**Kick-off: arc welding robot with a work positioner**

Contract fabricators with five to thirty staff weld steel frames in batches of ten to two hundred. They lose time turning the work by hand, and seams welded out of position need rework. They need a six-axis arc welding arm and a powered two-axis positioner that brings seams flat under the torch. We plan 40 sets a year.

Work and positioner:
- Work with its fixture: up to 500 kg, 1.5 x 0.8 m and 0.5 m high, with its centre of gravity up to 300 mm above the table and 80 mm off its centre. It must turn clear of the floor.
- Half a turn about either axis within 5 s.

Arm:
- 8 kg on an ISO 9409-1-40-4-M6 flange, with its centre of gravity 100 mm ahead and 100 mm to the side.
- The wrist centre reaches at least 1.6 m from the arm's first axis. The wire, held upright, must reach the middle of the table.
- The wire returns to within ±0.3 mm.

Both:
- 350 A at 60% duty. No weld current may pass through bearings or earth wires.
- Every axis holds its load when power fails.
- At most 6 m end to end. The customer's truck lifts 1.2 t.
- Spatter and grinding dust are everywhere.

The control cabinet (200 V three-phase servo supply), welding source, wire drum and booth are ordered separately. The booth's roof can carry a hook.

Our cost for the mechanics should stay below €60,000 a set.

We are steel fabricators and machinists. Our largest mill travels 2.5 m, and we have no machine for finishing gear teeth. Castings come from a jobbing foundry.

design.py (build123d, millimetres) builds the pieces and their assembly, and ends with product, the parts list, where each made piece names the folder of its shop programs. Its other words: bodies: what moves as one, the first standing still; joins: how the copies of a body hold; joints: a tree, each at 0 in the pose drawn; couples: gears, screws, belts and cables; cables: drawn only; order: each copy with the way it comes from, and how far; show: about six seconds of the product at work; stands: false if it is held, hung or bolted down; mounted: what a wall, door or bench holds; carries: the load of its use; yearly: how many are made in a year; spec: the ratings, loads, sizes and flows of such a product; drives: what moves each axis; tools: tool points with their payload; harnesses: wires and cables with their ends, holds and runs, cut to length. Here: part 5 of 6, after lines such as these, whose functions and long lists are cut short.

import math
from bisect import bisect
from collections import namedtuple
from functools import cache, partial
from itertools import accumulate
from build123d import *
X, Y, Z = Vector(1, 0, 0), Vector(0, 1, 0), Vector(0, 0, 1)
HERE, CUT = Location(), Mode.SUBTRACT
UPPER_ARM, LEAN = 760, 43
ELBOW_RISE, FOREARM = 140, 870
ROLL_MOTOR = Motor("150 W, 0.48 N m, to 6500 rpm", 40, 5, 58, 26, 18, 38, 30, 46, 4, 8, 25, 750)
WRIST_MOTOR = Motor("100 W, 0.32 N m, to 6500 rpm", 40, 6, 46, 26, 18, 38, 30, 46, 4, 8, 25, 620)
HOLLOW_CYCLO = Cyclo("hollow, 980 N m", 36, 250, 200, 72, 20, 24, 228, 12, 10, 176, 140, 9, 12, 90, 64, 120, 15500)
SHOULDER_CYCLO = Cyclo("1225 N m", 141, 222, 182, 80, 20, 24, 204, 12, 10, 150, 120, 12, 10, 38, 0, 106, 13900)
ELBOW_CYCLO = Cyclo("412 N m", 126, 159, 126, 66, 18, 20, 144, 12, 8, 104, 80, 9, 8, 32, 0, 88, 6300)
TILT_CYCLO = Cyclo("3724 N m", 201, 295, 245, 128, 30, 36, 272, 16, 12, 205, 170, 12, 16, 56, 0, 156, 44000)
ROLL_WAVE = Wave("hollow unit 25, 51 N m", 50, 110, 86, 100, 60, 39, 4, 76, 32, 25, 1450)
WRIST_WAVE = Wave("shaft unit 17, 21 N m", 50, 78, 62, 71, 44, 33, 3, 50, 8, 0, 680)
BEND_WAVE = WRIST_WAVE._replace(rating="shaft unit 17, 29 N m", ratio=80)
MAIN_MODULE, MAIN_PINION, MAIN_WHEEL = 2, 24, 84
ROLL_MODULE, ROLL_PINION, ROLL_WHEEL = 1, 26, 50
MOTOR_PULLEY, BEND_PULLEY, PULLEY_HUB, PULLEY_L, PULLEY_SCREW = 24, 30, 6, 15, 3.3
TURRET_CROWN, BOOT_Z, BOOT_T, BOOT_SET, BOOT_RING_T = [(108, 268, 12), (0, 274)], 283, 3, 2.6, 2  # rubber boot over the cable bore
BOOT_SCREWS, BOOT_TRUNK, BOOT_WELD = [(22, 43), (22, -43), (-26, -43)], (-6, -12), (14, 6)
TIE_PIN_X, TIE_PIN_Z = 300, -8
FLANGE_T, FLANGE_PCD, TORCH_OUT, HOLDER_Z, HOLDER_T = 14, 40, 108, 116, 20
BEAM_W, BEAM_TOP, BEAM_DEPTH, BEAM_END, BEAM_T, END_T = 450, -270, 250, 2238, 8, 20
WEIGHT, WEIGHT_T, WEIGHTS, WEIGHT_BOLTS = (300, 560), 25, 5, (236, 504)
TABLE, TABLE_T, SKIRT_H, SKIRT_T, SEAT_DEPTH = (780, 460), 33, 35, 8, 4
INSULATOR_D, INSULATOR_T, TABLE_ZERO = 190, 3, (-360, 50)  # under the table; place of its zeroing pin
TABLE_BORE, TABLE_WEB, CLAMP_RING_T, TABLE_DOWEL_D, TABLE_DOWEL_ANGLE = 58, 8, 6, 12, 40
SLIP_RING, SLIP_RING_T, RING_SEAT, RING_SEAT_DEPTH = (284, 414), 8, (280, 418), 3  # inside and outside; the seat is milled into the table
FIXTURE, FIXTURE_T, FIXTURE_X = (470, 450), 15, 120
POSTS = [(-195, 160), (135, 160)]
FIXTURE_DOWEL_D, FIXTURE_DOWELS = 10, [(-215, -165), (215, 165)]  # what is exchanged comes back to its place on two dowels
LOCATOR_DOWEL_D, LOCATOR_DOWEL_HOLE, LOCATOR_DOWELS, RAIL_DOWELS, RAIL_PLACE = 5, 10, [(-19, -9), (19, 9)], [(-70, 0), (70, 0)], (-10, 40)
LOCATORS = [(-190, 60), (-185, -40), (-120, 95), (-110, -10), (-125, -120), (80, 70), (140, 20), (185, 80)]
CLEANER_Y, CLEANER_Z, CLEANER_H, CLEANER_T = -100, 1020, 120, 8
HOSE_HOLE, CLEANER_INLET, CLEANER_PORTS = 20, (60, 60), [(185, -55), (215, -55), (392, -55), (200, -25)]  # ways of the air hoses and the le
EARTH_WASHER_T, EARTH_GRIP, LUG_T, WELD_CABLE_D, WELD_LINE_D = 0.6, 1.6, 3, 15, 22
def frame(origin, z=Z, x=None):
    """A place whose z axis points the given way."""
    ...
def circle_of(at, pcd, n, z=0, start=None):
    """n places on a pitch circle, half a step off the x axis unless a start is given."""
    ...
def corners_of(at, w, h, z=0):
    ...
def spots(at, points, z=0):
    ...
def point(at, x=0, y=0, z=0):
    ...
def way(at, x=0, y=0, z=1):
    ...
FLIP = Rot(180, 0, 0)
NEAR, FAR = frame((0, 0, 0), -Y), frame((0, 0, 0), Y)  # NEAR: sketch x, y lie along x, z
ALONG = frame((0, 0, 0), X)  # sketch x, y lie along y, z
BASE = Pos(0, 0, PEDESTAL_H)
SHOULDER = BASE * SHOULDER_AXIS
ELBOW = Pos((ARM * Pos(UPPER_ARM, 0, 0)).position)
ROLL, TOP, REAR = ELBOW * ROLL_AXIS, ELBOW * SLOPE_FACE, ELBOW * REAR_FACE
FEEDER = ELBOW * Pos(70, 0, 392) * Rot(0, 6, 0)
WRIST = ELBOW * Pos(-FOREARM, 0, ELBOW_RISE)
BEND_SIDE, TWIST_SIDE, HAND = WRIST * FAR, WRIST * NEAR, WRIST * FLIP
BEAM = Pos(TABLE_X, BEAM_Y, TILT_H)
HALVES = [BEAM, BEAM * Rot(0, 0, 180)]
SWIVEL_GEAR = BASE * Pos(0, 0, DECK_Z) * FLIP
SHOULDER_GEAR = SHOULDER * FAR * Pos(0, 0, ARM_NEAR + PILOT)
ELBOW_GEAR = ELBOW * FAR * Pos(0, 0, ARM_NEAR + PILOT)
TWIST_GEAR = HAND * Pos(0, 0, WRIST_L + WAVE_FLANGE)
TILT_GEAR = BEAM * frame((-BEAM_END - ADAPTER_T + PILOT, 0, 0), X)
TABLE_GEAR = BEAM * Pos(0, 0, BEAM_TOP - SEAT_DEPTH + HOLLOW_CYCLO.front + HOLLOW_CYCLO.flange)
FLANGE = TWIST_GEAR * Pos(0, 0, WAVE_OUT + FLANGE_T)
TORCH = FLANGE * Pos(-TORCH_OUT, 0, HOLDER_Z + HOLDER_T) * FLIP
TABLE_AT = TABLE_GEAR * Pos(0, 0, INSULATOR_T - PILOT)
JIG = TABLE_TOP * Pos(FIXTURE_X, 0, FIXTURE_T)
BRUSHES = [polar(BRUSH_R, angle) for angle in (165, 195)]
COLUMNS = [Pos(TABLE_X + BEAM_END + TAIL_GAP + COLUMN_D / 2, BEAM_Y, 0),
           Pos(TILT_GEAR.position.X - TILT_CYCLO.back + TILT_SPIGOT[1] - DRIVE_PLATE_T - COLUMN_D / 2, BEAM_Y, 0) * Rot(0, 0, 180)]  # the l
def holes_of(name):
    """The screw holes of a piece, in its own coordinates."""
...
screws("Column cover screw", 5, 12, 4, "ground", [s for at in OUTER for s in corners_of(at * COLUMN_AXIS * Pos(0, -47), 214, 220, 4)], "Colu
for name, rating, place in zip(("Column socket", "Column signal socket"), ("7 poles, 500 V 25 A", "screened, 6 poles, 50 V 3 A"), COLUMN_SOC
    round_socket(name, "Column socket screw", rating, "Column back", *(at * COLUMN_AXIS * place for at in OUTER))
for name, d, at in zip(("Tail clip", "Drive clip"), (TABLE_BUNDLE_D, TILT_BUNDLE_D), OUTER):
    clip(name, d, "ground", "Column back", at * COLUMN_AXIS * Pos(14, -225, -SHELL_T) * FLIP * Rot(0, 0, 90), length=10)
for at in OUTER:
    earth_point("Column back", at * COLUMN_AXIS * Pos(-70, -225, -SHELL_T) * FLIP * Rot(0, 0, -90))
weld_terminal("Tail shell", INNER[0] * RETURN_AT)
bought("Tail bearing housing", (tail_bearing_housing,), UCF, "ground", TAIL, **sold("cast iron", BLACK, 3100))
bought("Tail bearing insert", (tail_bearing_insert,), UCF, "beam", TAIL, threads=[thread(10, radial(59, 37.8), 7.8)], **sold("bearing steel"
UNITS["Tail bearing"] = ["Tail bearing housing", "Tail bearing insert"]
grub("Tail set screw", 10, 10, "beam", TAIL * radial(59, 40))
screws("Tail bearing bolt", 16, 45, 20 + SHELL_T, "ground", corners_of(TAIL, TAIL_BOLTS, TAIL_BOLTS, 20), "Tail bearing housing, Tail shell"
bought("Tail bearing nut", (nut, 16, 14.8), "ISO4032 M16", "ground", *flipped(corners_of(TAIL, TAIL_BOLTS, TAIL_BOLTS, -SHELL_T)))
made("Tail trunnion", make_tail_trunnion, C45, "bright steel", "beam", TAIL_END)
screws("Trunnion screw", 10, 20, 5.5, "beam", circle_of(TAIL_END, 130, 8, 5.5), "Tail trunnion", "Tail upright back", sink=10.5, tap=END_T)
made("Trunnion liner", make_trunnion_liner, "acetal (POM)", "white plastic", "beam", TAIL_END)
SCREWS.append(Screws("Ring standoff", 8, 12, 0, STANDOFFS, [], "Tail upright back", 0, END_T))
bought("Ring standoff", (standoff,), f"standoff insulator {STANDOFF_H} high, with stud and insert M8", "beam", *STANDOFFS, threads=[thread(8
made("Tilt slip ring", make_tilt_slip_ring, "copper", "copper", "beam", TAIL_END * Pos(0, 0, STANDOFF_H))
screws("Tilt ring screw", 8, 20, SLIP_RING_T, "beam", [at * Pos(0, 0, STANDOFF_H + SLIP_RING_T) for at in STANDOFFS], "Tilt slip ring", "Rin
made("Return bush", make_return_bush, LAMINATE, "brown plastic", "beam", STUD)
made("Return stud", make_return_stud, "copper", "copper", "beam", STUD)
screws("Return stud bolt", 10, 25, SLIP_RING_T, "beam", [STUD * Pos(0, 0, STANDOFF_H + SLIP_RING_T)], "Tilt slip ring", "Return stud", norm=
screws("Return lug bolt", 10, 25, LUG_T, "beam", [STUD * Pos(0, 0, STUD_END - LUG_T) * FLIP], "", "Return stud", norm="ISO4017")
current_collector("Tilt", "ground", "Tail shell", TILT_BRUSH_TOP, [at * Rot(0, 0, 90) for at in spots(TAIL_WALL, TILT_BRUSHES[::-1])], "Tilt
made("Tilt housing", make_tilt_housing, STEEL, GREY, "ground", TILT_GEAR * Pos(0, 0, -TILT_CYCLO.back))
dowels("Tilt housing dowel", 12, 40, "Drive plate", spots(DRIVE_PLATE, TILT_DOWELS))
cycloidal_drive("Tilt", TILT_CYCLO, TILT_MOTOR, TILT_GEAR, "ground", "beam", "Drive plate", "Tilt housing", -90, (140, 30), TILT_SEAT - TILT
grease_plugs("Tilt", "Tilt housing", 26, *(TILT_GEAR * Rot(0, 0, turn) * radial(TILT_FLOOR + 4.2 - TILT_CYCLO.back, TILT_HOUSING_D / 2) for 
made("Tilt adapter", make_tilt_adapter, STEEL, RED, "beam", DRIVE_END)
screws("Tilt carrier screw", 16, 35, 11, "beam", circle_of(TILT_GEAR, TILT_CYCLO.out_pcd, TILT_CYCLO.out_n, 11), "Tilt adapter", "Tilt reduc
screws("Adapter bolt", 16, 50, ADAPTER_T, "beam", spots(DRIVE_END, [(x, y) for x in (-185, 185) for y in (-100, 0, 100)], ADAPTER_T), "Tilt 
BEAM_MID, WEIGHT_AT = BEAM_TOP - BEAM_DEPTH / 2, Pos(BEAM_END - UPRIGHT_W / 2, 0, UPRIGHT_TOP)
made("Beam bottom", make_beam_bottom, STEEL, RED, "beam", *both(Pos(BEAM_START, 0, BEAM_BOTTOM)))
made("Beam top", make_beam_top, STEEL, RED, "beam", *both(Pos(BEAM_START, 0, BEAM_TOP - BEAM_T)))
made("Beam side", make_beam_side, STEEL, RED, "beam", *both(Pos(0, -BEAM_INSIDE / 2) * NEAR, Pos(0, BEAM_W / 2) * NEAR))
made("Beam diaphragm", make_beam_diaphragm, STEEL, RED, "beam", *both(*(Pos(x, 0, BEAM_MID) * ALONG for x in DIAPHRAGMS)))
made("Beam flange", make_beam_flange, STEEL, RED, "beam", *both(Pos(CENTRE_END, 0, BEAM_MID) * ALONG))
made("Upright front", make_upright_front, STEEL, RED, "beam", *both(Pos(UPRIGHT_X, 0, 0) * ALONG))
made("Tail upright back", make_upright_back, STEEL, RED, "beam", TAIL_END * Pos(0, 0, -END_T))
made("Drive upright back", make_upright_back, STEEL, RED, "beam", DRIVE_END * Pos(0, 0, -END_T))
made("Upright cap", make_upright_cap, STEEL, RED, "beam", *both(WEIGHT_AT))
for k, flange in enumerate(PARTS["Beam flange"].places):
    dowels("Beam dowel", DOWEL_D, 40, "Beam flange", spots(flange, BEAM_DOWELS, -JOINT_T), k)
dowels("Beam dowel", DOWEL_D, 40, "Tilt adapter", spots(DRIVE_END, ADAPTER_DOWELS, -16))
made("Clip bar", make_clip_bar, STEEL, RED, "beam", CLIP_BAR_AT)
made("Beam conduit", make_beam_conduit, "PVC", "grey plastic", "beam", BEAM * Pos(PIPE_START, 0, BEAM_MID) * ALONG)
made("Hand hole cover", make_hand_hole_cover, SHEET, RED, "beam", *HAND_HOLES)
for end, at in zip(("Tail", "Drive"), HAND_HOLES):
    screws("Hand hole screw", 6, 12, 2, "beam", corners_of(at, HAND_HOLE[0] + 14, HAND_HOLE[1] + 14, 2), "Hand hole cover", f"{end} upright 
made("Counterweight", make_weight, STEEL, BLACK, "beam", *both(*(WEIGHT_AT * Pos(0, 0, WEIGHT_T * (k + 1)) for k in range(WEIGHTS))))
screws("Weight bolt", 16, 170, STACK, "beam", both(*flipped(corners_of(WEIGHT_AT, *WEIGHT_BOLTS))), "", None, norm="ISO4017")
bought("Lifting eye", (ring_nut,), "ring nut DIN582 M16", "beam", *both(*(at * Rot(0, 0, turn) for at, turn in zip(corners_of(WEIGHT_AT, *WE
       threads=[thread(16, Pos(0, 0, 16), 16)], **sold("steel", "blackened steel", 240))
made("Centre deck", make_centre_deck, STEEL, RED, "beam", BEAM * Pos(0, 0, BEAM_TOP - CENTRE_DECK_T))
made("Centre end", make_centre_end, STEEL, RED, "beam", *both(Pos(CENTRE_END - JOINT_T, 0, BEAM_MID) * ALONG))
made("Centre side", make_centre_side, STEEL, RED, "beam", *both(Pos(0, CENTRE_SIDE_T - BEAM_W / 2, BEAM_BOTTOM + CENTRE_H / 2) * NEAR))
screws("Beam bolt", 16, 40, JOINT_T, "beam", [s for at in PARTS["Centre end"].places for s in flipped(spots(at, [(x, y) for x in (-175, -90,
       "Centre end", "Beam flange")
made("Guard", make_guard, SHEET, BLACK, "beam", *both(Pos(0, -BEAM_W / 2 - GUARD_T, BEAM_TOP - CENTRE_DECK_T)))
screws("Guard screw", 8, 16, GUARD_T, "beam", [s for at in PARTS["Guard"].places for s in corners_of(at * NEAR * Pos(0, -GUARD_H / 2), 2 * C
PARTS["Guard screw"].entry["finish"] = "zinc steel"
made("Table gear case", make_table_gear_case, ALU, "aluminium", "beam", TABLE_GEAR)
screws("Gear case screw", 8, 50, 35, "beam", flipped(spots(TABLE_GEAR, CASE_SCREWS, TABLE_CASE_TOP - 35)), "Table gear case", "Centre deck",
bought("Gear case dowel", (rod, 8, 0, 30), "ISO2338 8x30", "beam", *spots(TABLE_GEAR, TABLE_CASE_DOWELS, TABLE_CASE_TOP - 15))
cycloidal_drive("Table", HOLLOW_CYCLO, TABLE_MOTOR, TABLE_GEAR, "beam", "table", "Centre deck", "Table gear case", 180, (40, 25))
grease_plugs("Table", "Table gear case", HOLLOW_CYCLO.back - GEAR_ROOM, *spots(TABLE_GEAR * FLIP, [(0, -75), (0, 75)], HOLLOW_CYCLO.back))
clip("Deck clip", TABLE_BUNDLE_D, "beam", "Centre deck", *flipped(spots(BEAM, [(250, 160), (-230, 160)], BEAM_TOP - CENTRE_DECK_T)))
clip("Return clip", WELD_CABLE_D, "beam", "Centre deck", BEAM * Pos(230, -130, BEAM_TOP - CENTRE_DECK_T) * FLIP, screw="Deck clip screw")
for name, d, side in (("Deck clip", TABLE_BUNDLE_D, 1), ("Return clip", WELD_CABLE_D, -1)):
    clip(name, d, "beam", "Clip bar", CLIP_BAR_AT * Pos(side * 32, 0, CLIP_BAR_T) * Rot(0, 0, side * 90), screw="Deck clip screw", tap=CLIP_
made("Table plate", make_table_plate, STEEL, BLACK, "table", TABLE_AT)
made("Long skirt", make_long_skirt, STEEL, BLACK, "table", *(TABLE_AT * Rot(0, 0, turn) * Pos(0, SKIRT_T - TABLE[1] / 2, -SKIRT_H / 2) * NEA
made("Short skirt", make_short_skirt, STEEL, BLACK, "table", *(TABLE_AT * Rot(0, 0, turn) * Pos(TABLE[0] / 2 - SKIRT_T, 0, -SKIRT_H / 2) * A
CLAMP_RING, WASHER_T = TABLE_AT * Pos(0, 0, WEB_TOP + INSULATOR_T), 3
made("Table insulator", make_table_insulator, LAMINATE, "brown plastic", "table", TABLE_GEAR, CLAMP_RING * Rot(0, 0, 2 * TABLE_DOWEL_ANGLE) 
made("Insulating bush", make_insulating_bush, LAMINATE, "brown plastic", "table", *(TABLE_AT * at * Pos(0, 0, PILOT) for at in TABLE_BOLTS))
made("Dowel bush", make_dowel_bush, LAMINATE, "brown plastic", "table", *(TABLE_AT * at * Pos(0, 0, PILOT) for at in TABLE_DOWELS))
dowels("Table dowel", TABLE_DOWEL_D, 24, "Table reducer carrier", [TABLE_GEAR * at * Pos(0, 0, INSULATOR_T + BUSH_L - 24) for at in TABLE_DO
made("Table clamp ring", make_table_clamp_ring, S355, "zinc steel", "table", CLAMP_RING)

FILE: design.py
bought("Table washer", (ring, 13, 29, WASHER_T), "conical spring washer DIN6796 12, 13 x 29 x 3, pressed flat from 3.95", "table",
       *(CLAMP_RING * at * Pos(0, 0, CLAMP_RING_T) for at in TABLE_BOLTS), **sold("spring steel", "blackened steel", 12))
screws("Table carrier screw", 12, 40, 2 * INSULATOR_T + TABLE_WEB + CLAMP_RING_T + WASHER_T, "table", [CLAMP_RING * at * Pos(0, 0, CLAMP_RING_T + WASHER_T) for at in TABLE_BOLTS],
       "Table clamp ring", "Table reducer carrier", norm="ISO4017")
SLIP_RING_AT, DECK = TABLE_AT * Pos(0, 0, RING_SEAT_DEPTH) * FLIP, PARTS["Centre deck"].places[0]
made("Slip ring", make_slip_ring, "copper", "copper", "table", SLIP_RING_AT)
screws("Slip ring screw", 6, 20, SLIP_RING_T, "table", circle_of(SLIP_RING_AT, 312, 12, SLIP_RING_T), "Slip ring", "Table plate")
current_collector("Table", "beam", "Centre deck", BRUSH_TOP, spots(DECK, BRUSHES), "Brush link", DECK * Pos(BRUSHES[0][0], 0))

# ---- Fixture
STAND_AT, RAIL_AT, LEVER_AT, PLIERS = JIG * Pos(-8, 120) * NEAR, JIG * Pos(*RAIL_PLACE), JIG * Pos(190, -75), spots(JIG, [(-75, -190), (85, -190)])
made("Fixture plate", make_fixture_plate, STEEL, "zinc steel", "table", JIG * Pos(0, 0, -FIXTURE_T))
screws("Fixture screw", 10, 30, FIXTURE_T, "table", corners_of(JIG, FIXTURE[0] - 40, FIXTURE[1] - 36), "Fixture plate", "Table plate", tap=TABLE_T)
dowels("Fixture dowel", FIXTURE_DOWEL_D, 30, "Table plate", spots(JIG, FIXTURE_DOWELS, -FIXTURE_T - 18))
dowels("Locator dowel", LOCATOR_DOWEL_D, 20, "Fixture plate", spots(JIG, LOCATOR_PINS, -12))
made("Fixture post", make_fixture_post, C45, "zinc steel", "table", *spots(JIG, POSTS))
screws("Post screw", 8, 25, 6, "table", flipped(spots(JIG, POSTS, -6)), "Fixture plate", "Fixture post", sink=9)
made("Locator block", make_locator_block, ALU, "aluminium", "table", *spots(JIG, LOCATORS))
screws("Locator screw", 6, 50, 38, "table", [s for at in spots(JIG, LOCATORS) for s in circle_of(at, 28, 2, 38, 0)], "Locator block", "Fixture plate", sink=7, tap=17)
made("Fixture rail", make_fixture_rail, ALU, "aluminium", "table", RAIL_AT)
screws("Rail screw", 6, 30, 18, "table", circle_of(RAIL_AT, 180, 2, 18, 0), "Fixture rail", "Fixture plate", sink=7, tap=17)
made("Clamp stand", make_clamp_stand, ALU, "aluminium", "table", STAND_AT)
screws("Stand screw", 6, 20, 8, "table", [STAND_AT * frame((x, -8, STAND_T / 2), -Y) for x in (-25, 25)], "Fixture plate", "Clamp stand", sink=7)
bought("Upright clamp", (upright_clamp,), "toggle clamp, front mounting, 1 kN", "table", STAND_AT * Pos(0, 0, STAND_T), **sold("steel", "zinc steel", 260))
screws("Upright clamp screw", 5, 16, 5, "table", spots(STAND_AT, [(0, 58), (0, 72)], STAND_T + 5), "Upright clamp", "Clamp stand")
bought("Plier clamp", (plier_clamp,), "plier-action clamp, 2 kN", "table", *PLIERS, **sold("steel", "blackened steel", 520))
bought("Plier grip", (plier_grips,), "plier-action clamp, 2 kN", "table", *(at * handle for at in PLIERS for handle in PLIER_HANDLES), **sold("steel", "chrome", 50))
screws("Plier clamp screw", 5, 16, 5, "table", [s for at in PLIERS for s in circle_of(at, 48, 2, 5, 0)], "Plier clamp", "Fixture plate", tap=17)
bought("Lever clamp", (lever_clamp,), "eccentric side clamp with lever, 3 kN", "table", LEVER_AT, **sold("steel", "zinc steel", 850))
bought("Clamp lever", (clamp_lever,), "eccentric side clamp with lever, 3 kN", "table", LEVER_AT, **sold("steel", "blackened steel", 110))
screws("Lever clamp screw", 6, 25, 14, "table", circle_of(LEVER_AT, 66, 2, 14), "Lever clamp", "Fixture plate", tap=17)

for name, part in PARTS.items():
    if tapped := [thread(h.m, h.at, h.depth) for h in holes_of(name) if h.tapped]:
        part.entry["threads"] = part.entry.get("threads", []) + tapped


def placed(line):
    return [at * shape_of(*PARTS[name].build) for name, at in uses(line)]


# ================================================================ Joints, gearing and drives
def hinge(name, on, moves, at, limits=None):
    return {"name": name, "type": "hinge", "on": on, "moves": moves, "at": point(at), "axis": way(at), **({"range": limits} if limits else {})}


def couple(follows, drive, ratio, follower, driver, **more):
    return {"follows": follows, "drive": drive, "ratio": ratio, "between": copies(follower)[:1] + copies(driver)[:1], **more}


JOINTS = [  # the controller keeps torch and hoses off the other links, and the booth keeps people out
    hinge("swivel", "ground", "turret", SWIVEL_GEAR * FLIP, [-170, 170]),
    hinge("shoulder", "turret", "upper arm", SHOULDER_GEAR * FLIP, [LEAN - 90, LEAN + 160]),
    hinge("elbow", "upper arm", "elbow housing", ELBOW_GEAR * FLIP, [-180 - LEAN, 80 - LEAN]),
    hinge("roll", "elbow housing", "forearm", ROLL, [-270, 270]),
    hinge("bend", "forearm", "wrist", TWIST_SIDE, [-BEND_RANGE - 90, BEND_RANGE - 90]),
    hinge("twist", "wrist", "flange", TWIST_GEAR, [-400, 400]),
    hinge("tilt", "ground", "beam", TILT_GEAR, [-180, 180]),  # zeroed by a machine level on the table; the other axes by their pins
    hinge("table", "beam", "table", TABLE_GEAR, [-360, 360]),
    *(hinge(name, PARTS[holder].body, name, PARTS[holder].places[0]) for name, holder in (
        ("swivel input", "Swivel reducer case"), ("table input", "Table reducer case"), ("roll input", "Roll reducer housing"),
        ("bend input", "Bend reducer housing"), ("twist input", "Twist reducer housing"), ("cross shaft", "Wrist trunnion"))),
    {"name": "balancer", "type": "cord", "on": "ground", "moves": "balancer rope", "at": point(BALANCER, z=-ROPE_GUIDE), "axis": list(-Z), "range": [0, 1600],
     "holds_by": ["Balancer-1", "Balancer rope stop-1"]},
    # The lower saddle is threaded on the gas and air line where this leaves the feeder; it goes with the feeder, and turns loosely about the line
    {**hinge("lower saddle", "elbow housing", "lower saddle", SADDLES["Lower saddle"] * Pos(0, SADDLE_R) * ALONG), "slack": True},
]
# Rated and peak torque at the joint in N m, speed in degrees a second: motor (three times rated at peak) x ratio x 0.8, within the reducer's rating
RATINGS = {"Swivel": (760, 2200, 195), "Shoulder": (1070, 3000, 197), "Elbow": (400, 1020, 205), "Roll": (36, 105, 385),
           "Bend": (25, 56, 375), "Twist": (12, 36, 624), "Tilt": (3050, 9000, 45), "Table": (480, 1400, 120)}
JOINTS += [hinge(f"{axis.lower()} rotor", PARTS[f"{axis} motor stator"].body, f"{axis.lower()} rotor", PARTS[f"{axis} motor stator"].places[0]) for axis in RATINGS]
COUPLES = [
    couple("swivel input", "swivel", HOLLOW_CYCLO.ratio, "Swivel reducer input", "Swivel reducer crank", unit=True),
    couple("swivel rotor", "swivel input", -MAIN_WHEEL / MAIN_PINION, "Swivel pinion", "Swivel centre gear"),
    couple("shoulder rotor", "shoulder", -SHOULDER_CYCLO.ratio, "Shoulder pinion", "Shoulder reducer crank", unit=True),
    couple("elbow rotor", "elbow", ELBOW_CYCLO.ratio, "Elbow pinion", "Elbow reducer crank", unit=True),
    couple("roll input", "roll", -ROLL_WAVE.ratio, "Roll wave generator", "Roll reducer flexspline", unit=True),
    couple("roll rotor", "roll input", -ROLL_WHEEL / ROLL_PINION, "Roll pinion", "Roll gear"),
    couple("bend input", "bend", -BEND_WAVE.ratio, "Bend wave generator", "Bend reducer flexspline", unit=True),
    couple("bend rotor", "bend input", -BEND_PULLEY / MOTOR_PULLEY, "Bend motor pulley", "Bend pulley", belt="Bend belt-1"),
    couple("twist input", "twist", -WRIST_WAVE.ratio, "Twist wave generator", "Twist reducer flexspline", unit=True),
    couple("cross shaft", "twist input", -1, "Driving mitre gear", "Driven mitre gear"),
    couple("twist rotor", "cross shaft", 1, "Twist motor pulley", "Twist pulley", belt="Twist belt-1"),
    couple("tilt rotor", "tilt", TILT_CYCLO.ratio, "Tilt pinion", "Tilt reducer crank", unit=True),
    couple("table input", "table", HOLLOW_CYCLO.ratio, "Table reducer input", "Table reducer crank", unit=True),
    couple("table rotor", "table input", -MAIN_WHEEL / MAIN_PINION, "Table pinion", "Table centre gear"),
]
BODIES = {}
for name, part in PARTS.items():
    BODIES.setdefault(part.body, []).extend(copies(name))


# ================================================================ Order of assembly
def put(what, side=None, travel=300, only=slice(None)):
    """A step: a piece, a bought unit or a group comes from a side, or else down its own z axis."""
    names = UNITS.get(what, [what])
    if side is None:
        side = PARTS[names[0]].places[only][0]
    return {"put": [what] if what[0] == "@" else copies(*names)[only], "from": way(side) if isinstance(side, Location) else list(side), "travel": travel}


def fit(*names, only=slice(None)):
    """Steps for pieces and screws that come down their own z axes; copies that face another way get a step of their own."""
    steps = []
    for name in names:
        sides, travel = {}, next((s.length + s.sink + 5 for s in SCREWS if s.name == name), 60)
        for copy, at in list(zip(copies(name), PARTS[name].places))[only]:
            sides.setdefault(tuple(way(at)), []).append(copy)
        steps += [{"put": batch, "from": list(side), "travel": travel} for side, batch in sides.items()]
    return steps


def tuck(name, centre, aside):
    """Steps for screws under an overhang. Their way out: up the axis, away from a centre, then to the nearer side."""
    steps, length = [], next(s.length for s in SCREWS if s.name == name)
    for copy, at in zip(copies(name), PARTS[name].places):
        axis, off = Vector(way(at)), at.position - centre.position
        out = (off - axis * off.dot(axis)).normalized()
        steps.append({"put": [copy], "path": [list(axis * (length + 3)), list(out * aside), list(Y * math.copysign(500, out.Y))]})
    return steps


def group(name, *steps):
    return {"group": name, "steps": list(steps)}


def key_in(name, only=slice(None)):
    return put(name, travel=10, only=only)


def buffers_in(axis):
    foot, block = f"{axis} buffer foot", f"{axis} buffer"
    return [{"put": pair, "from": way(at), "travel": 20} for *pair, at in zip(copies(foot), copies(block), PARTS[block].places)]


def keyed_motor(axis):
    return group(f"{axis} motor", put(f"{axis} motor"), key_in(f"{axis} motor key"), *fit(f"{axis} pinion", f"{axis} set screw"))


def keyed_reducer(axis):
    return group(f"{axis} reducer", put(f"{axis} reducer"), key_in(f"{axis} input key", slice(1)))


def hollow_reducer(axis, at, *more):
    return group(f"{axis} reducer", put(f"{axis} reducer"), *fit(f"{axis} centre gear", f"{axis} gear screw"), put(f"{axis} cable tube", at), *more)


def wrist_motor(axis):
    return group(f"{axis} motor", put(f"{axis} motor"), key_in(f"{axis} motor key"),
                 *fit(f"{axis} motor plate", f"{axis} motor screw", f"{axis} motor pulley", f"{axis} motor pulley set screw"))


def belt_drive(axis, side):
    return [put(f"@{axis} motor", side), *fit(f"{axis} plate screw", f"{axis} pulley", f"{axis} pulley set screw"), {"put": copies(f"{axis} belt"), "in_place": "wound"}]


def column(end, k, *more):
    one, two, out = slice(k, k + 1), slice(2 * k, 2 * k + 2), COLUMNS[k] * ALONG
    through_hatch = [list(Vector(way(out)) * -25), list(Z * 120), list(Vector(way(out)) * 300)]
    return group(f"{end.lower()} column", put("Column foot", only=one), put(f"{end} shell"), put("Column back", out, only=one), put("Column gusset", Z, only=two), put("Column lid", only=one), *more,
                 *({"put": [copy], "path": through_hatch} for copy in (*copies(f"{end} clip", f"{end} clip screw"), f"Earth lock washer-{k + 2}", f"Earth screw-{k + 2}")))


def weld_socket_in(k):
    return fit("Weld socket", only=slice(k, k + 1)) + fit("Weld socket screw", only=slice(4 * k, 4 * k + 4))


def levelled(stand, weldment, k=0):
    four = slice(4 * k, 4 * k + 4)
    return [put(f"{stand} ground plate", only=slice(k, k + 1)), *fit(f"{stand} levelling stud", only=four), put(f"{stand} levelling nut", only=four),
            put(weldment, Z), put(f"{stand} lock nut", Z, 40, four)]


def beam_half(name, k, back, *inside):
    one, two, half = slice(k, k + 1), slice(2 * k, 2 * k + 2), HALVES[k]
    return group(name, put("Beam bottom", only=one), put("Beam diaphragm", Z, only=two), put("Upright front", Z, only=one),
                 put("Beam side", half * NEAR, only=slice(2 * k, 2 * k + 1)), put("Beam side", half * FAR, only=slice(2 * k + 1, 2 * k + 2)),
                 *inside, put("Beam flange", half * ALONG * FLIP, only=one), put("Beam top", only=one), put(back), put("Upright cap", only=one))


ORDER = [
    group("pedestal", put("Pedestal foot"), put("Pedestal front shell"), put("Pedestal rear shell", Y), put("Pedestal top")),
    *levelled("Pedestal", "@pedestal"), put("Base dowel"), put("Cleaner arm", X), *fit("Cleaner arm screw"),
    put("Nozzle reamer", -Y), *fit("Reamer screw"), put("Cleaner case", -Y), *fit("Cleaner case screw"), put("Cleaner tray", -Y), *fit("Cleaner tray screw"),
    put("Wire cutter", -Y), *fit("Cutter screw"), put("Cleaner hood", Z), *fit("Cleaner hood screw", "Cleaner regulator", "Cleaner regulator screw"),
    *weld_socket_in(0), group("terminal box", put("Terminal box"), *fit("Terminal gland"), {"put": copies("Terminal gland nut"), "path": [list(Z * -45), list(Y * -100)]}),
    {"put": ["@terminal box"], "path": [list(Y * -127), list(Z * 1200)]},

    *(keyed_motor(axis) for axis in ("Swivel", "Shoulder", "Elbow", "Roll", "Tilt", "Table")), *(keyed_reducer(axis) for axis in ("Roll", "Bend", "Twist")),
    hollow_reducer("Swivel", SWIVEL_GEAR, put("Swivel liner")), hollow_reducer("Table", TABLE_GEAR), wrist_motor("Bend"), wrist_motor("Twist"),
    group("turret", put("Turret"), put("Swivel tube seal", -Z), put("@Swivel reducer", -Z), *fit("Swivel case screw", "Swivel stop pin", "Swivel grease plug", "Shoulder grease plug"),
          *buffers_in("Shoulder"),
          *({"put": copies(name), "path": [list(Z * 12), list(Y * -300)]} for name in ("Boot seat", "Swivel boot", "Boot ring")), *fit("Boot screw"),
          put("@Swivel motor", Z), *fit("Swivel motor screw")),
    # These two dowels are pressed on the bench, so that the force passes no bearing
    group("roll shaft", put("Roll shaft"), *fit("Forearm dowel")), group("tool flange", put("Tool flange"), *fit("Flange dowel")),
    group("roll cartridge", put("Roll sleeve"), put("Roll front bearing"), put("Roll seal"), put("@roll shaft", ROLL), put("Roll spacer", X), put("Roll rear bearing", X),
          put("Roll lock nut", X), put("@Roll reducer", X), *fit("Roll output screw", "Roll gear", "Roll gear set screw", "Roll gear case", "Roll case screw"), put("Roll liner"),
          *fit("Roll liner screw")),
    group("roll drive", put("@roll cartridge", X), put("@Roll motor", X), *fit("Roll motor screw")),
    group("elbow", put("Elbow housing"), put("Elbow reducer"), *fit("Elbow case screw", "Elbow grease plug"), *buffers_in("Elbow"), put("@Elbow motor", -Y), *fit("Elbow motor screw"),
          put("@roll drive", -X), *fit("Roll sleeve screw", "Barrel plug", "Harness gland", "Elbow cable post", "Gland plate", "Gland plate screw", "Elbow clip", "Elbow clip screw"),
          *fit("Elbow gland", "Elbow gland nut", "Plug bridge", "Plug bridge screw")),
    group("cross shaft", put("Wrist trunnion"), put("Mitre bearing", Y), put("Cross shaft"), put("Pulley bearing"), key_in("Cross shaft key"),
          put("Driving mitre gear", Y), *fit("Driving mitre gear set screw")),
    group("twist shaft", put("Twist shaft"), put("Twist bearing", Z), key_in("Twist input key", slice(1, 2)), put("Driven mitre gear", Z), *fit("Driven mitre gear set screw")),
    group("forearm", put("Forearm"), put("Tie pin"), put("Wrist body", -X), put("@Bend reducer", Y), *fit("Bend case screw", "Bend output screw"),
          put("@cross shaft", -Y), *fit("Wrist trunnion screw"), put("Ear bearing"), *fit("Bearing cap", "Bearing cap screw"),
          put("@twist shaft", -Z), put("Twist sleeve"), put("@Twist reducer", -Z),
          *fit("Twist case screw"), put("@tool flange", FLANGE), *fit("Twist output screw"), *belt_drive("Bend", Y), *belt_drive("Twist", -Y)),
    group("connector plate", put("Connector plate"), *fit("Power socket", "Power socket screw", "Signal socket", "Signal socket screw", "Board spacer", "Battery board", "Board screw"),
          *fit("Earth lock washer", "Earth screw", only=slice(1))),
    group("lug plate", put("Lug plate"), put("Weld cable coupler", Y), *fit("Coupler screw", "Coupler clip", "Coupler clip screw")),
    group("harness plate", put("Harness plate"), *fit("Plate clip", "Plate clip screw", "Shoulder gland", "Shoulder gland nut")),
    group("rear cover", put("Rear cover"), *fit("Feeder gland", "Feeder gland nut")),
    group("feeder bracket", put("Feeder foot"), put("Feeder cheek", TOP)),
    group("arm", put("Base"), put("@turret", Z), *fit("Swivel carrier screw", "Base cable post", "Base clip", "Base clip screw"),
          put("Shoulder reducer"), *fit("Shoulder case screw"), put("@Shoulder motor", -Y),
          *fit("Shoulder motor screw", "Turret clip", "Turret clip screw", "Rim clip", "Rim clip screw"),
          put("@lug plate", -Y), *fit("Lug plate screw", "Upper arm", "Shoulder hub ring", "Shoulder carrier screw", "Core plug", "Arm clip", "Arm clip screw"),
          put("@harness plate", Y), *fit("Harness plate screw", "Shoulder clip", "Shoulder clip screw", "Weld line post", "Weld line clip", "Weld line clip screw"),
          put("@elbow", -Y), *fit("Elbow hub ring", "Elbow carrier screw", "Shoulder hub cover", "Shoulder hub cover screw", "Elbow hub cover", "Elbow hub cover screw"),
          put("@feeder bracket", TOP), *fit("Feeder foot screw", "Breakaway regulator", "Breakaway regulator screw"), put("Feeder", -Y),
          *fit("Feeder screw", "Feeder clip", "Feeder clip screw", "Gas valve", "Wire brake valve", "Gas valve screw"), put("@forearm", -X),
          *({"put": [copy], "path": [list(X * -250), list(Y * math.copysign(400, at.position.Y))]} for copy, at in zip(copies("Forearm screw"), PARTS["Forearm screw"].places)),
          *fit("Base cover", "Base cover screw", "Connector box"), put("@connector plate", Y), *fit("Connector box screw"), put("@rear cover", X), *fit("Rear cover screw"), put("Motor cap"),
          *fit("Motor cap screw", "Harness cover", "Harness cover screw", "Cover gasket", "Wrist cover", "Near cover screw", "Far cover screw")),
    put("@arm", Z), *tuck("Base bolt", BASE, 5), *fit("Weld socket bolt", only=slice(1)),
    {"put": copies("Terminal lid"), "path": [list(Y * -100), list(Z * -24), list(Y * -300)]}, *fit("Terminal box screw", "Tool adapter", "Tool adapter screw"), put("Breakaway"), *fit("Breakaway screw"),
    put("Torch holder"), *fit("Holder screw"), group("torch", put("Torch"), *fit("Torch dowel")), put("@torch", -Z), *fit("Torch screw"),
    put("Balancer"), {"put": copies("Upper saddle"), "along": "Balancer hook-1"}, put("Lower saddle"),

    column("Tail", 0), column("Drive", 1, put("Drive plate", X)),
    *levelled("Column", "@drive column", 1), *fit("Tilt housing dowel", "Tilt housing"), put("Tilt reducer"), *fit("Tilt case screw", "Tilt grease plug"),
    put("@Tilt motor", -X), *fit("Tilt motor screw"), group("adapter", put("Tilt adapter"), put("Beam dowel", X, 50, slice(4, 6))), put("@adapter", X), *fit("Tilt carrier screw"),
    beam_half("right half", 0, "Tail upright back", put("Clip bar")), beam_half("left half", 1, "Drive upright back"),
    group("gear case", put("Table gear case"), put("Table tube seal", Z), *fit("Table grease plug")),
    group("return stud", put("Return stud"), *fit("Return lug bolt")),  # the cable is bolted to it on the bench; both go in by the hand hole
    group("lined half", put("@right half", X), put("Beam conduit", -X, 1700)),
    group("beam", put("Centre deck"), put("Centre end", -Z), put("Centre side", -Z), put("@lined half", X), put("@left half", -X),
          put("Beam dowel", -X, 50, slice(0, 2)), put("Beam dowel", X, 50, slice(2, 4)), *fit("Beam bolt", "Tail trunnion", "Trunnion screw"), put("Trunnion liner"),
          put("Gear case dowel", -Z), put("@gear case", -Z), *fit("Gear case screw"), put("@Table reducer", Z), *fit("Table case screw"),
          put("@Table motor", -Z), *fit("Table motor screw", "Deck clip", "Return clip", "Deck clip screw"),
          *(put("Table brush", -Z, only=slice(k, None, 2)) for k in range(2)), *fit("Table brush screw", "Brush link"),
          *fit("Ring standoff", "Return bush", "Tilt slip ring", "Tilt ring screw"),
          {"put": ["@return stud"], "path": [list(X * -70), list(Y * 10 - Z * 300), list(X * 300)]}, *fit("Return stud bolt", "Brush link bolt"),
          *fit("Hand hole cover", "Hand hole screw")),
    put("@beam", X), *fit("Adapter bolt"),
    group("tailstock", *levelled("Column", "@tail column"), put("Tail bearing"), *fit("Tail bearing bolt", "Tail bearing nut"), *weld_socket_in(1)),
    put("@tailstock", X), {"put": copies("Tail set screw"), "path": [list(Z * -140), list(Y * -400)]}, {"put": ["Weld socket bolt-2"], "path": [list(Y * -50), list(X * 300)]},
    *(put("Tilt brush", X, only=slice(k, None, 2)) for k in range(2)), *fit("Tilt brush screw", "Tilt link", "Tilt link bolt"),
    group("table", put("Table plate"), put("Short skirt", -Z), put("Long skirt", -Z), *fit("Dowel bush", "Fixture dowel", "Slip ring", "Slip ring screw")),
    put("Table dowel"), put("Table insulator", only=slice(1)), put("@table", Z), *fit("Insulating bush"), put("Table insulator", Z, only=slice(1, 2)),
    *fit("Table clamp ring", "Table washer", "Table carrier screw"),
    *(put("Counterweight", only=slice(k, None, WEIGHTS)) for k in range(WEIGHTS)), *fit("Weight bolt", "Lifting eye"),
    put("Guard", -Y, only=slice(0, 1)), put("Guard", Y, only=slice(1, 2)),
    *fit("Guard screw", "Column socket", "Column signal socket", "Column socket screw", "Column cover", "Column cover screw", "Lid plug"),
    group("fixture", put("Fixture plate"), put("Locator dowel"), put("Clamp stand", Z),
          *fit("Stand screw", "Upright clamp", "Upright clamp screw", "Fixture post", "Post screw", "Locator block", "Locator screw", "Fixture rail", "Rail screw"),
          {"put": copies("Plier clamp", "Plier grip"), "from": list(Z), "travel": 100}, {"put": copies("Lever clamp", "Clamp lever"), "from": list(Z), "travel": 100},
          *fit("Plier clamp screw", "Lever clamp screw")),
    put("@fixture", Z), *fit("Fixture screw"),
]

# ================================================================ Wiring
AXES = list(RATINGS)
PHASES = {"Swivel": ("AWG14", 8), "Shoulder": ("AWG14", 9.5), "Elbow": ("AWG16", 5.5), "Roll": ("AWG22", 1.3), "Bend": ("AWG24", 1), "Twist": ("AWG24", 1),
          "Tilt": ("AWG12", 16), "Table": ("AWG16", 5.5)}  # size and rated amps
FEEDER_WIRES = [("FEED+", "AWG20 flex red", 1.7), ("FEED-", "AWG20 flex black", 1.7), ("GAS+", "AWG24 flex orange", 0.25), ("GAS-", "AWG24 flex grey", 0.25),
                ("CLAMP+", "AWG24 flex brown", 0.1), ("CLAMP-", "AWG24 flex blue", 0.1), ("STOP1", "AWG24 flex violet", 0.02), ("STOP2", "AWG24 flex pink", 0.02),
                ("SENSE", "AWG24 flex white", 0.02)]
CONTROLLER_NETS = ["+5V", "GND", *(f"D{k}{pole}" for k in range(1, 7) for pole in "PN"), "SCREEN"]
EARTH_PIN, BRAKE_PINS, FEEDER_PINS = 28, 32, 48  # of the power socket: rows of four, one a motor; an empty row parts 200 V from brakes, and these from the feeder
WELD_CORE = ("95 mm2 silicone black", 270)  # fine-stranded; 350 A at 60% duty
WELD_STRANDS = [("25 mm2 silicone black", WELD_CORE[1] / 4)] * 4  # where the arm flexes it: four cores in one sleeve, crimped into one ferrule at each end
SMALL_POWER = "Micro-Fit 2x4"  # latched, 600 V 5 A; the large motors have sealed round plugs of 630 V
SMALL_PINS, ROUND_PINS = (1, 5, 2, 6, 4, 8), (1, 2, 3, 4, 5, 6)  # U, V, W, earth and brake; the empty cavities 3 and 7 part 200 V from 24 V
LINKS = {f"{axis} {lead}": BRIDGES[0] * Pos(x, 0, z) for axis, x in (("Roll", -17), ("Bend", 0), ("Twist", 17))
         for lead, z in (("power", BRIDGE_T + 3.6), ("encoder", -2.8))}  # plug pairs, where the sub-assemblies part


def encoder_nets(k):
    return ["+5V", "GND", f"D{k}P", f"D{k}N", "VBAT", "SCREEN"]


def plug(name, kind, at, **more):
    return {"on": f"{name}-1", "by": kind, "at": point(at), "out": way(at), "row": way(at, 1, 0, 0), **more}


def motor_plugs(axis, kinds, exits=(None, None), **more):
    """Power and encoder plug of a motor; those of the two wrist motors go in sideways."""
    (_, m), _, (at,), _ = PARTS[f"{axis} motor stator"]
    ends = {}
    for lead, part, mouth, kind, bend in zip(("power", "encoder"), ("stator", "encoder"), motor_sockets(m), kinds, exits):
        socket = frame(Vector(point(at * Pos(mouth), -3.5)) + X * 5, X) if m is WRIST_MOTOR else at * Pos(mouth) * ALONG
        ends[f"{axis} {lead}"] = plug(f"{axis} motor {part}", kind, socket, keyed="lead length", **more,
                                      **({"exit": list(bend), "row": list(bend.cross(Vector(way(socket))))} if bend else {}))
    return ends


def contacts(name, k, poles, across, pitch, by):
    """The back of a panel socket; power contacts are crimped, and lie in closed cavities."""
    back = PARTS[name].places[k] * Pos(0, 0, -SOCKET_BACK) * FLIP
    rows = math.ceil(poles / across)
    pins = {str(n + 1): point(back, pitch * (n % across - (across - 1) / 2), pitch * (n // across - (rows - 1) / 2)) for n in range(poles)}
    return {"on": copies(name)[k], "by": by, "at": point(back), "out": way(back), "pins": pins}


def inline(lead, upper=True):
    """One half of a plug pair: the lower belongs to harness Arm, the upper to the motor's lead."""
    mate = "Arm" if upper else "Roll" if lead.startswith("Roll") else "Wrist"
    return {f"{lead} link": {"on": "Plug bridge-1", "by": SMALL_POWER if "power" in lead else "JST PA 6", "mates": f"{mate}.{lead} link", "keyed": "colour",
                             "at": point(LINKS[lead]), "out": list(Z if upper else -Z), "row": list(Y), "fitted_in_place": not upper}}


def weld_lug(name, k, out):
    at = PARTS[name].places[k]
    return {"on": copies(name)[k], "by": "ring M10", "at": point(at, z=-LUG_T), "out": list(out), "row": way(at), "amps": 400, "mm2": 95}


def earth_ring(k):
    at = PARTS["Earth lock washer"].places[k]
    return {"on": copies("Earth screw")[k], "by": "ring M5", "at": point(at, z=EARTH_WASHER_T), "out": way(at, 1, 0, 0), "row": way(at)}


def clipped(name, k=0):
    (_, d), _, places, _ = PARTS[name]
    return {"by": copies(name)[k], "at": point(places[k], *clip_eye(d)), "along": way(places[k], 1, 0, 0)}


def glanded(name):
    at = PARTS[name].places[0]
    return {"by": copies(name)[0], "at": point(at, z=9), "along": way(at)}


def motor_wires(axis, start, end, first=None):
    """The three phases are twisted together. first: the pins at the start, if they are not those of the motor's plug."""
    pins = SMALL_PINS if f"{axis} power" in LINKS else ROUND_PINS
    k, (size, amps) = AXES.index(axis) + 1, PHASES[axis]
    cores = [(f"U{k}", size, "red", amps), (f"V{k}", size, "white", amps), (f"W{k}", size, "black", amps), ("PE", size, "green-yellow", 0),
             *((f"BRAKE{k}{pole}", *(("AWG22", colour, 0.8) if amps > 2 else ("AWG24", colour, 0.3))) for pole, colour in (("+", "yellow"), ("-", "blue")))]
    return [[net, f"{start}.{a}", f"{end}.{b}", f"{gauge} flex {colour}", load] for a, b, (net, gauge, colour, load) in zip(first or pins, pins, cores)]


def socket_pins(k):
    return [4 * k + n for n in (1, 2, 3, 4)] + [BRAKE_PINS + 2 * k + n for n in (1, 2)]


def encoder_cable(axis, start, end, first=0):
    """The sixth core is the screen's drain wire."""
    cores = zip(encoder_nets(AXES.index(axis) + 1), ("red", "black", "blue", "violet", "orange", "grey"), (0.1, 0.1, 0.02, 0.02, 0.001, 0))
    return {"kind": "6x0.14 screened twisted-pair robot cable", "d": 4.2, "from": start, "to": end,
            "cores": [[net, str(first + n), str(n), colour, amps] for n, (net, colour, amps) in enumerate(cores, 1)]}


def arm_end(lead):
    return f"{lead} link" if lead in LINKS else lead


def column_harness(axis, end, k, laid, plugs, holds, *runs, **later):
    """From the two sockets of a column to a motor of the positioner."""
    at = COLUMNS[k]
    return {"name": axis, "after": laid,
            "ends": {"socket": contacts("Column socket", k, 7, 3, 8, "ferrule"), "signal": contacts("Column signal socket", k, 6, 3, 6, "solder"), "earth": earth_ring(k + 1) | later, **plugs},
            "holds": {"column": clipped(f"{end} clip") | later, **holds},
            "runs": [sleeved("socket", 660, "column", at, (0, 0, 470), (40, 0, 750)), run("signal", 660, "column", at, (20, 70, 470), (50, 40, 750)), run("column", 105, "earth"), *runs],
            "wires": motor_wires(axis, "socket", f"{axis} power") + [["PE", "socket.7", "earth.1", "AWG12 flex green-yellow"]],
            "cables": [encoder_cable(axis, "signal", f"{axis} encoder")]}


def run(start, length, end, at=HERE, *leads, cover=None):
    """A free length between two holds or ends, led through points of a frame."""
    return {"via": [start, length, *(point(at, *p) for p in leads), end], **({"cover": cover} if cover else {})}


def hose(name, start, end, length, at=HERE, *leads, size=(6, 4)):
    """A hose between the push-in fittings of two units, each given with its port."""
    return {"name": name, "ends": {"inlet": plug(start[0], "fitting", start[1]), "outlet": plug(end[0], "fitting", end[1])}, "runs": [run("inlet", length, "outlet", at, *leads)],
            "cables": [{"kind": "PU hose {}x{}, black".format(*size), "d": size[0], "from": "inlet", "to": "outlet"}]}


def conduit_way(y):
    return [(CLIP_BAR[0] - 10, y, BEAM_MID + 30), *((PIPE_START + share * PIPE_L, y, BEAM_MID - 8) for share in (1, 0.75, 0.5, 0.25, 0))]


sleeved = partial(run, cover="braid")
sheathed = partial(run, cover="sleeve")  # closed silicone-glass sleeve, proof against spatter
REAMER_IN, REAMER_OUT, CUTTER_IN, REAMER_SOCKET = spots(CLEANER * FAR, CLEANER_PORTS)
ROLL_PLUGS = motor_plugs("Roll", (SMALL_POWER, "JST PH 6"), (X, X), after="Roll motor screw-1")
WRIST_LEADS = [lead for lead in LINKS if lead not in ROLL_PLUGS]
HARNESSES = [
    {"name": "Arm", "after": "Gas valve screw-5",
     "ends": {"power": contacts("Power socket", 0, 64, 4, 5.5, "ferrule"), "J1": {"board": "Battery board-1", "ref": "J1"}, "J2": {"board": "Battery board-1", "ref": "J2"},
              **motor_plugs("Swivel", ("M17 6", "M12 8"), (-Y, -Y)), **motor_plugs("Shoulder", ("M17 6", "M12 8"), (-Z, Y)),
              **motor_plugs("Elbow", ("M17 6", "JST PH 6"), (Z, Y), fitted_in_place=True),
              **{name: end for lead in LINKS for name, end in inline(lead, False).items()},
              "earth": earth_ring(0),
              "feeder": plug("Feeder drive", "M23 12", FEEDER * Pos(92, 27, -60) * ALONG, fitted_in_place=True)},
     "holds": {"fan": {"at": point(BASE, 0, 190, 75), "along": list(Y)}, "base": clipped("Base clip"), "turret": clipped("Turret clip"), "coupler": clipped("Coupler clip"),
               "rim": clipped("Rim clip"), "shoulder": clipped("Shoulder clip"), "arm 1": clipped("Arm clip"), "arm 2": clipped("Arm clip", 1), "elbow": clipped("Elbow clip"),
               "gland": glanded("Harness gland"), "rear": glanded("Feeder gland") | {"after": "Rear cover screw-1"},
               "links": {"at": point(ELBOW, 99, 0, 10), "along": list(Z)}},

     "runs": [run("power", 190, "fan"), run("earth", 190, "fan", BOX_LID, (30, 50, -50)), run("J1", 165, "fan"), run("J2", 175, "fan"), sleeved("fan", 110, "base"),
              sheathed("base", 430, "turret", BASE, (0, 22, 65), (-8, 0, 140), (*BOOT_TRUNK, BOOT_Z - 30), (*BOOT_TRUNK, BOOT_Z)),  # loose and greased in the sleeve, so that each wire twists by itself
              sleeved("turret", 330, "coupler", BASE, (0, -40, 450), (10, -90, 455), (20, -120, 390), (55, -120, 335)),
              sleeved("coupler", 185, "Swivel power", BASE, (180, -105, 320)), run("coupler", 255, "Swivel encoder", BASE, (185, -120, 350), (205, -90, 420)),
              sleeved("coupler", 285, "Shoulder power", BASE, (20, -100, 305), (-45, -70, 330)), run("coupler", 360, "Shoulder encoder", BASE, (0, -140, 325), (-55, -115, 385)),
              sleeved("coupler", 175, "rim", BASE, (172, -100, 300)), sleeved("rim", 322, "shoulder", BASE, (192, 60, 268), (165, 125, 262), (80, 185, 250)),
              sleeved("shoulder", 510, "arm 1", SHOULDER, (40, 225, -75), (10, 245, 0), (70, 220, 50)), sleeved("arm 1", 318, "arm 2"),
              sleeved("arm 2", 440, "elbow", ELBOW, (-40, 215, -105), (-15, 240, -20), (-60, 215, 40)),
              sleeved("elbow", 500, "gland", ELBOW, (-220, 170, 230), (-180, 80, 310), (-60, 10, 315)),
              sleeved("gland", 255, "Elbow power", ELBOW, (10, 20, 150), (70, -5, 110)),
              run("gland", 395, "Elbow encoder", ELBOW, (10, 25, 160), (95, 0, 110), (85, -42, 30), (58, -70, 10)),
              sleeved("gland", 300, "rear", ELBOW, (10, 30, 150), (90, 10, 75), (135, -5, 62)), sleeved("rear", 335, "feeder"),
              sleeved("gland", 280, "links", ELBOW, (15, 32, 160), (85, 28, 120), (99, 12, 60)),
              *(run("links", 115 if "power" in lead else 175, f"{lead} link", at, (0, -29 if "power" in lead else -55, -28)) for lead, at in LINKS.items())],
     "wires": [wire for k, axis in enumerate(AXES[:6]) for wire in motor_wires(axis, "power", arm_end(f"{axis} power"), socket_pins(k))]
     + [["PE", f"power.{EARTH_PIN}", "earth.1", "AWG14 flex green-yellow"]]
     + [[net, f"power.{FEEDER_PINS + n}", f"feeder.{n}", kind, amps] for n, (net, kind, amps) in enumerate(FEEDER_WIRES, 1)],
     "cables": [encoder_cable(axis, f"J{k // 3 + 1}", arm_end(f"{axis} encoder"), 6 * (k % 3)) for k, axis in enumerate(AXES[:6])]},
    {"name": "Roll", "after": "Plug bridge screw-1", "ends": {**ROLL_PLUGS, **inline("Roll power"), **inline("Roll encoder")},
     "holds": {"bridge": {"tie": "Plug bridge-2", "at": point(BRIDGES[1], -17, 0, -5), "along": list(Z)},
               "motor": {"tie": "Roll motor brake-1", "at": point(ROLL_MOTOR_AT, -22, 0, -ROLL_MOTOR.stator - 18), "along": list(X), "after": "Roll motor screw-1"}},
     "runs": [sleeved("Roll power", 85, "motor"), sleeved("motor", 168, "bridge"), sleeved("bridge", 55, "Roll power link"),
              run("Roll encoder", 165, "bridge", ELBOW, (80, -48, 135), (128, -28, 95)), run("bridge", 58, "Roll encoder link")],
     "wires": motor_wires("Roll", "Roll power link", "Roll power"), "cables": [encoder_cable("Roll", "Roll encoder link", "Roll encoder")]},
    {"name": "Wrist", "after": "Forearm screw-8",  # plugged and tied on the bench; its four small plugs are drawn through the roll liner as the forearm goes on
     "ends": {**motor_plugs("Bend", (SMALL_POWER, "JST GH 6"), after="Bend motor screw-1"), **motor_plugs("Twist", (SMALL_POWER, "JST GH 6"), after="Twist motor screw-1"),
              **{name: end for lead in WRIST_LEADS for name, end in inline(lead).items()}},
     "holds": {"bridge": {"tie": "Plug bridge-2", "at": point(BRIDGES[1], 17, 0, -5), "along": list(Z)},
               "wrist": {"tie": "Tie pin-1", "at": point(WRIST, TIE_PIN_X), "along": list(X), "after": "Tie pin-1"}},
     "runs": [*(run(f"{lead} link", 58, "bridge") for lead in WRIST_LEADS),
              run("bridge", 790, "wrist", ELBOW, (115, 5, 105), (40, 0, ELBOW_RISE), (-62, 0, ELBOW_RISE), (-140, 0, ELBOW_RISE), (-400, 0, ELBOW_RISE - 15)),
              run("wrist", 105, "Bend power"), run("wrist", 105, "Bend encoder"),
              run("wrist", 148, "Twist power", WRIST, (225, -20, 30)), run("wrist", 148, "Twist encoder", WRIST, (225, 22, 30))],
     "wires": [wire for axis in AXES[4:6] for wire in motor_wires(axis, f"{axis} power link", f"{axis} power")],
     "cables": [encoder_cable(axis, f"{axis} encoder link", f"{axis} encoder") for axis in AXES[4:6]]},
    {"name": "Signal", "after": "Board screw-1",
     "ends": {"J3": {"board": "Battery board-1", "ref": "J3"}, "signal": contacts("Signal socket", 0, 16, 4, 4, "solder")},
     "runs": [run("J3", 150, "signal", BOX_LID, (0, -18, -70), cover="twisted")],
     "wires": [[net, f"J3.{n}", f"signal.{n}", f"AWG24 {colour}", 0.6 if n < 3 else 0.02]
               for n, (net, colour) in enumerate(zip(CONTROLLER_NETS, ["red", "black"] + ["blue", "violet"] * 6 + ["grey"]), 1)]},
    {"name": "Gas valve", "after": "Gas valve screw-1",
     "ends": {"feeder": plug("Feeder drive", "M8 3", FEEDER * Pos(50, 12, -75) * NEAR), "valve": plug("Gas valve", "M8 3", VALVE * Pos(0, 0, 112))},
     "runs": [run("feeder", 255, "valve", ELBOW, (125, -100, 300), (155, -150, 235))],
     "cables": [{"kind": "2x0.25 cable, dark red", "d": 4, "from": "feeder", "to": "valve", "cores": [["GAS+", "1", "1", "brown", 0.25], ["GAS-", "3", "3", "blue", 0.25]]}]},
    hose("Gas in", ("Feeder roll block", FEEDER * Pos(138, -7, -105) * FLIP), ("Gas valve", VALVE * Pos(22, 0, 28) * ALONG), 160, TOP, (225, 5, 85)),
    hose("Gas out", ("Gas valve", VALVE * frame((-22, 0, 28), -X)), ("Feeder roll block", FEEDER * Pos(78, -3, -36) * FLIP), 165, TOP, (98, 0, 95)),
    hose("Air in", ("Feeder roll block", FEEDER * Pos(115, -24, -90) * NEAR), ("Breakaway regulator", AIR * Pos(22, 0, 26) * ALONG), 275, TOP, (90, -85, 100), size=(4, 2.5)),
    hose("Air out", ("Breakaway regulator", AIR * frame((-22, 0, 26), -X)), ("Feeder torch socket", FEEDER * Pos(-70, -18, 0) * NEAR), 255, TOP, (-130, -65, 100), size=(4, 2.5)),
    {"name": "Wire brake valve", "after": "Gas valve screw-5",
     "ends": {"feeder": plug("Feeder drive", "M8 4", FEEDER * frame((-12, 32, -20), -X)), "valve": plug("Wire brake valve", "M8 4", BRAKE_VALVE * frame((-14, -13, 20), -Y))},
     "runs": [run("feeder", 180, "valve", TOP, (-45, 55, 165), (20, 68, 130))],
     "cables": [{"kind": "2x0.25 cable, black", "d": 4, "from": "feeder", "to": "valve", "cores": [["CLAMP+", "1", "1", "brown", 0.1], ["CLAMP-", "3", "3", "blue", 0.1]]}]},
    hose("Wire brake in", ("Breakaway regulator", AIR * Pos(0, 15, 16) * FAR), ("Wire brake valve", BRAKE_VALVE * frame((-28, 6, 14), -X)), 175, TOP, (-50, 55, 22), size=(4, 2.5)),
    hose("Wire brake out", ("Wire brake valve", BRAKE_VALVE * frame((-28, -6, 14), -X)), ("Feeder torch socket", FEEDER * Pos(-70, 18, 0) * FAR), 220, TOP, (-40, 62, 100), size=(4, 2.5)),
    hose("Breakaway air", ("Torch wire brake", TORCH * Pos(18, 30, 46) * FAR), ("Breakaway ring", TORCH * Pos(TORCH_OUT, 32, 46) * FAR), 135, size=(4, 2.5)),
    {"name": "Breakaway switch",
     "ends": {"torch": plug("Torch wire brake", "M8 3", TORCH * Pos(10, 30, 16) * FAR), "switch": plug("Breakaway cylinder", "lead", TORCH * Pos(TORCH_OUT, HOLDER_BORE / 2, -25) * FAR)},
     "runs": [run("torch", 160, "switch")],
     "cables": [{"kind": "2x0.25 cable, black", "d": 4, "from": "torch", "to": "switch", "cores": [["STOP1", "1", "1", "brown", 0.02], ["STOP2", "3", "2", "blue", 0.02]]}]},
    hose("Cleaner air", ("Cleaner regulator", REGULATOR * frame((-22, 0, 26), -X)), ("Nozzle reamer", REAMER_IN), 685,
         HERE, (-60, -165, 955), (0, -80, 1000), (120, -40, 1080), (230, -40, 1080), (320, -25, 1077)),
    hose("Cutter air", ("Nozzle reamer", REAMER_OUT), ("Wire cutter", CUTTER_IN), 230),
    {"name": "Cleaner signal",
     "ends": {"reamer": plug("Nozzle reamer", "M8 4", REAMER_SOCKET), "cabinet": {"by": "open", "at": [180, 360, CLEANER_Z], "out": list(-Y)}},
     "runs": [run("reamer", 480, "cabinet")],
     "cables": [{"kind": "4x0.25 cable, black", "d": 4.5, "from": "reamer", "to": "cabinet", "amps": 0.5}]},
    column_harness("Tilt", "Drive", 1, "Tilt motor screw-1", motor_plugs("Tilt", ("M23 6", "M12 8"), (-X, X), after=copies("Tilt set screw")[0]), {},
                   sleeved("column", 165, "Tilt power"), run("column", 130, "Tilt encoder")),
    column_harness("Table", "Tail", 0, copies("Brush link bolt")[0], motor_plugs("Table", ("M17 6", "M12 8")),  # clipped through the hand hole, while the beam lies on trestles
                   {"upright": clipped("Deck clip", 2), "deck 1": clipped("Deck clip"), "deck 2": clipped("Deck clip", 1)},
                   sleeved("column", 1040, "upright", BEAM * Pos(BEAM_END, 0), (290, 0, -70), (215, 0, 10), (100, 0, 0), (-20, 0, 0), (-150, 0, 25), (-235, 0, -60), (-160, 10, -170)),  # alone in the liner, in a wide arch
                   sleeved("upright", 2125, "deck 1", BEAM, *conduit_way(13), (PIPE_START - 30, 20, BEAM_MID)) | {"in": "Beam conduit-1"},
                   sleeved("deck 1", 495, "deck 2"), sleeved("deck 2", 720, "Table power", BEAM, (-310, 120, -380), (-290, -20, -540), (-171, -70, -580), (-100, -20, -430)),
                   run("deck 2", 780, "Table encoder", BEAM, (-330, 110, -400), (-300, -30, -570), (-171, -90, -602), (-90, -20, -510)), after="Tail set screw-1"),
    {"name": "Weld return", "after": copies("Brush link bolt")[0],
     "ends": {"stud": weld_lug("Return lug bolt", 0, -Z) | {"after": copies("Return lug bolt")[0]}, "brushes": weld_lug("Brush link bolt", 1, -X)},
     "holds": {"upright": clipped("Return clip", 1), "deck": clipped("Return clip")},
     "runs": [run("stud", 230, "upright"), run("upright", 2155, "deck", BEAM, *conduit_way(-8)),
              run("deck", 900, "brushes", BEAM, (110, -150, -390), (10, -130, -520), (-130, -110, -570), (-270, -80, -520), (-300, -50, -390))],
     "wires": [["WORK", "stud.1", "brushes.1", *WELD_CORE]]},
    {"name": "Column return", "after": copies("Tilt link bolt")[0],
     "ends": {"socket": weld_lug("Weld socket bolt", 1, -Z), "brushes": weld_lug("Tilt link bolt", 1, -Z)},
     "runs": [run("socket", 380, "brushes", COLUMNS[0], (-40, 35, 900))],
     "wires": [["WORK", "socket.1", "brushes.1", *WELD_CORE]]},
    {"name": "Weld supply", "after": "Weld socket bolt-1",
     "ends": {"socket": weld_lug("Weld socket bolt", 0, Z), "coupler": plug("Weld cable coupler", "screw", LUG_PLATE * frame((142, 172, -34), Y), amps=400, mm2=95)},
     "holds": {"gland": glanded("Terminal gland"), "eye": {"tie": "Lug plate-1", "at": point(LUG_PLATE, 50, 214, -8), "along": list(X)}},
     "runs": [run("socket", 81, "gland"),
              sheathed("gland", 1550, "eye", BASE, (0, 60, -700), (22, -5, -100), (*BOOT_WELD, 140), (*BOOT_WELD, BOOT_Z), (22, -35, 355), (-10, -110, 400), (5, -165, 418)),
              run("eye", 125, "coupler")],
     "wires": [["WELD", "socket.1", "coupler.1", *WELD_CORE]]},
    {"name": "Weld line", "after": "Gas valve screw-5",
     "ends": {"coupler": plug("Weld cable coupler", "ferrule", LUG_PLATE * COUPLER_OUT, amps=400, mm2=120), "feeder": plug("Feeder roll block", "ferrule", FEEDER * FEEDER_TERMINAL, amps=400, mm2=120)},
     "holds": {"plate": clipped("Plate clip"), "shoulder": glanded("Shoulder gland"), "arm": clipped("Weld line clip"), "elbow": glanded("Elbow gland"), "cheek": clipped("Feeder clip")},
     "runs": [sheathed("coupler", 530, "plate", BASE, (235, -125, 320), (232, -20, 285), (190, 70, 280), (110, 140, 262)),
              sheathed("plate", 190, "shoulder", BASE, (-45, 150, 268), (-95, 145, 273)),
              sheathed("shoulder", 780, "arm", SHOULDER, (100, 320, -120), (310, 300, 70)),  # the holds come 680 apart at most
              sheathed("arm", 590, "elbow", ELBOW, (-140, 340, -40), (-190, 330, 110)),
              sheathed("elbow", 490, "cheek", ELBOW, (-220, 125, 185), (-150, 115, 275), (-20, 72, 330)),
              sheathed("cheek", 150, "feeder")],
     "wires": [["WELD", "coupler.1", "feeder.1", *strand] for strand in WELD_STRANDS]},
]


def hanging(d, finish, *stretches):
    """A line that hangs free through the points of one link after another."""
    stops = [(link, Vector(p)) for link, *points in stretches for p in points]
    ways = [(b - a).normalized() for (_, a), (_, b) in zip(stops, stops[1:])]
    return {"d": d, "finish": finish, "through": [[link, list(p), list((a + b).normalized())] for (link, p), a, b in zip(stops, ways[:1] + ways, ways + ways[-1:])]}

def over(name, sense, y=0):
    """The way of a line through a saddle."""
    return PARTS[name].body, *(point(SADDLES[name] * Rot(0, 0, sense * SADDLE_ARC * k / 3), 0, SADDLE_R, -y) for k in range(-2, 3))
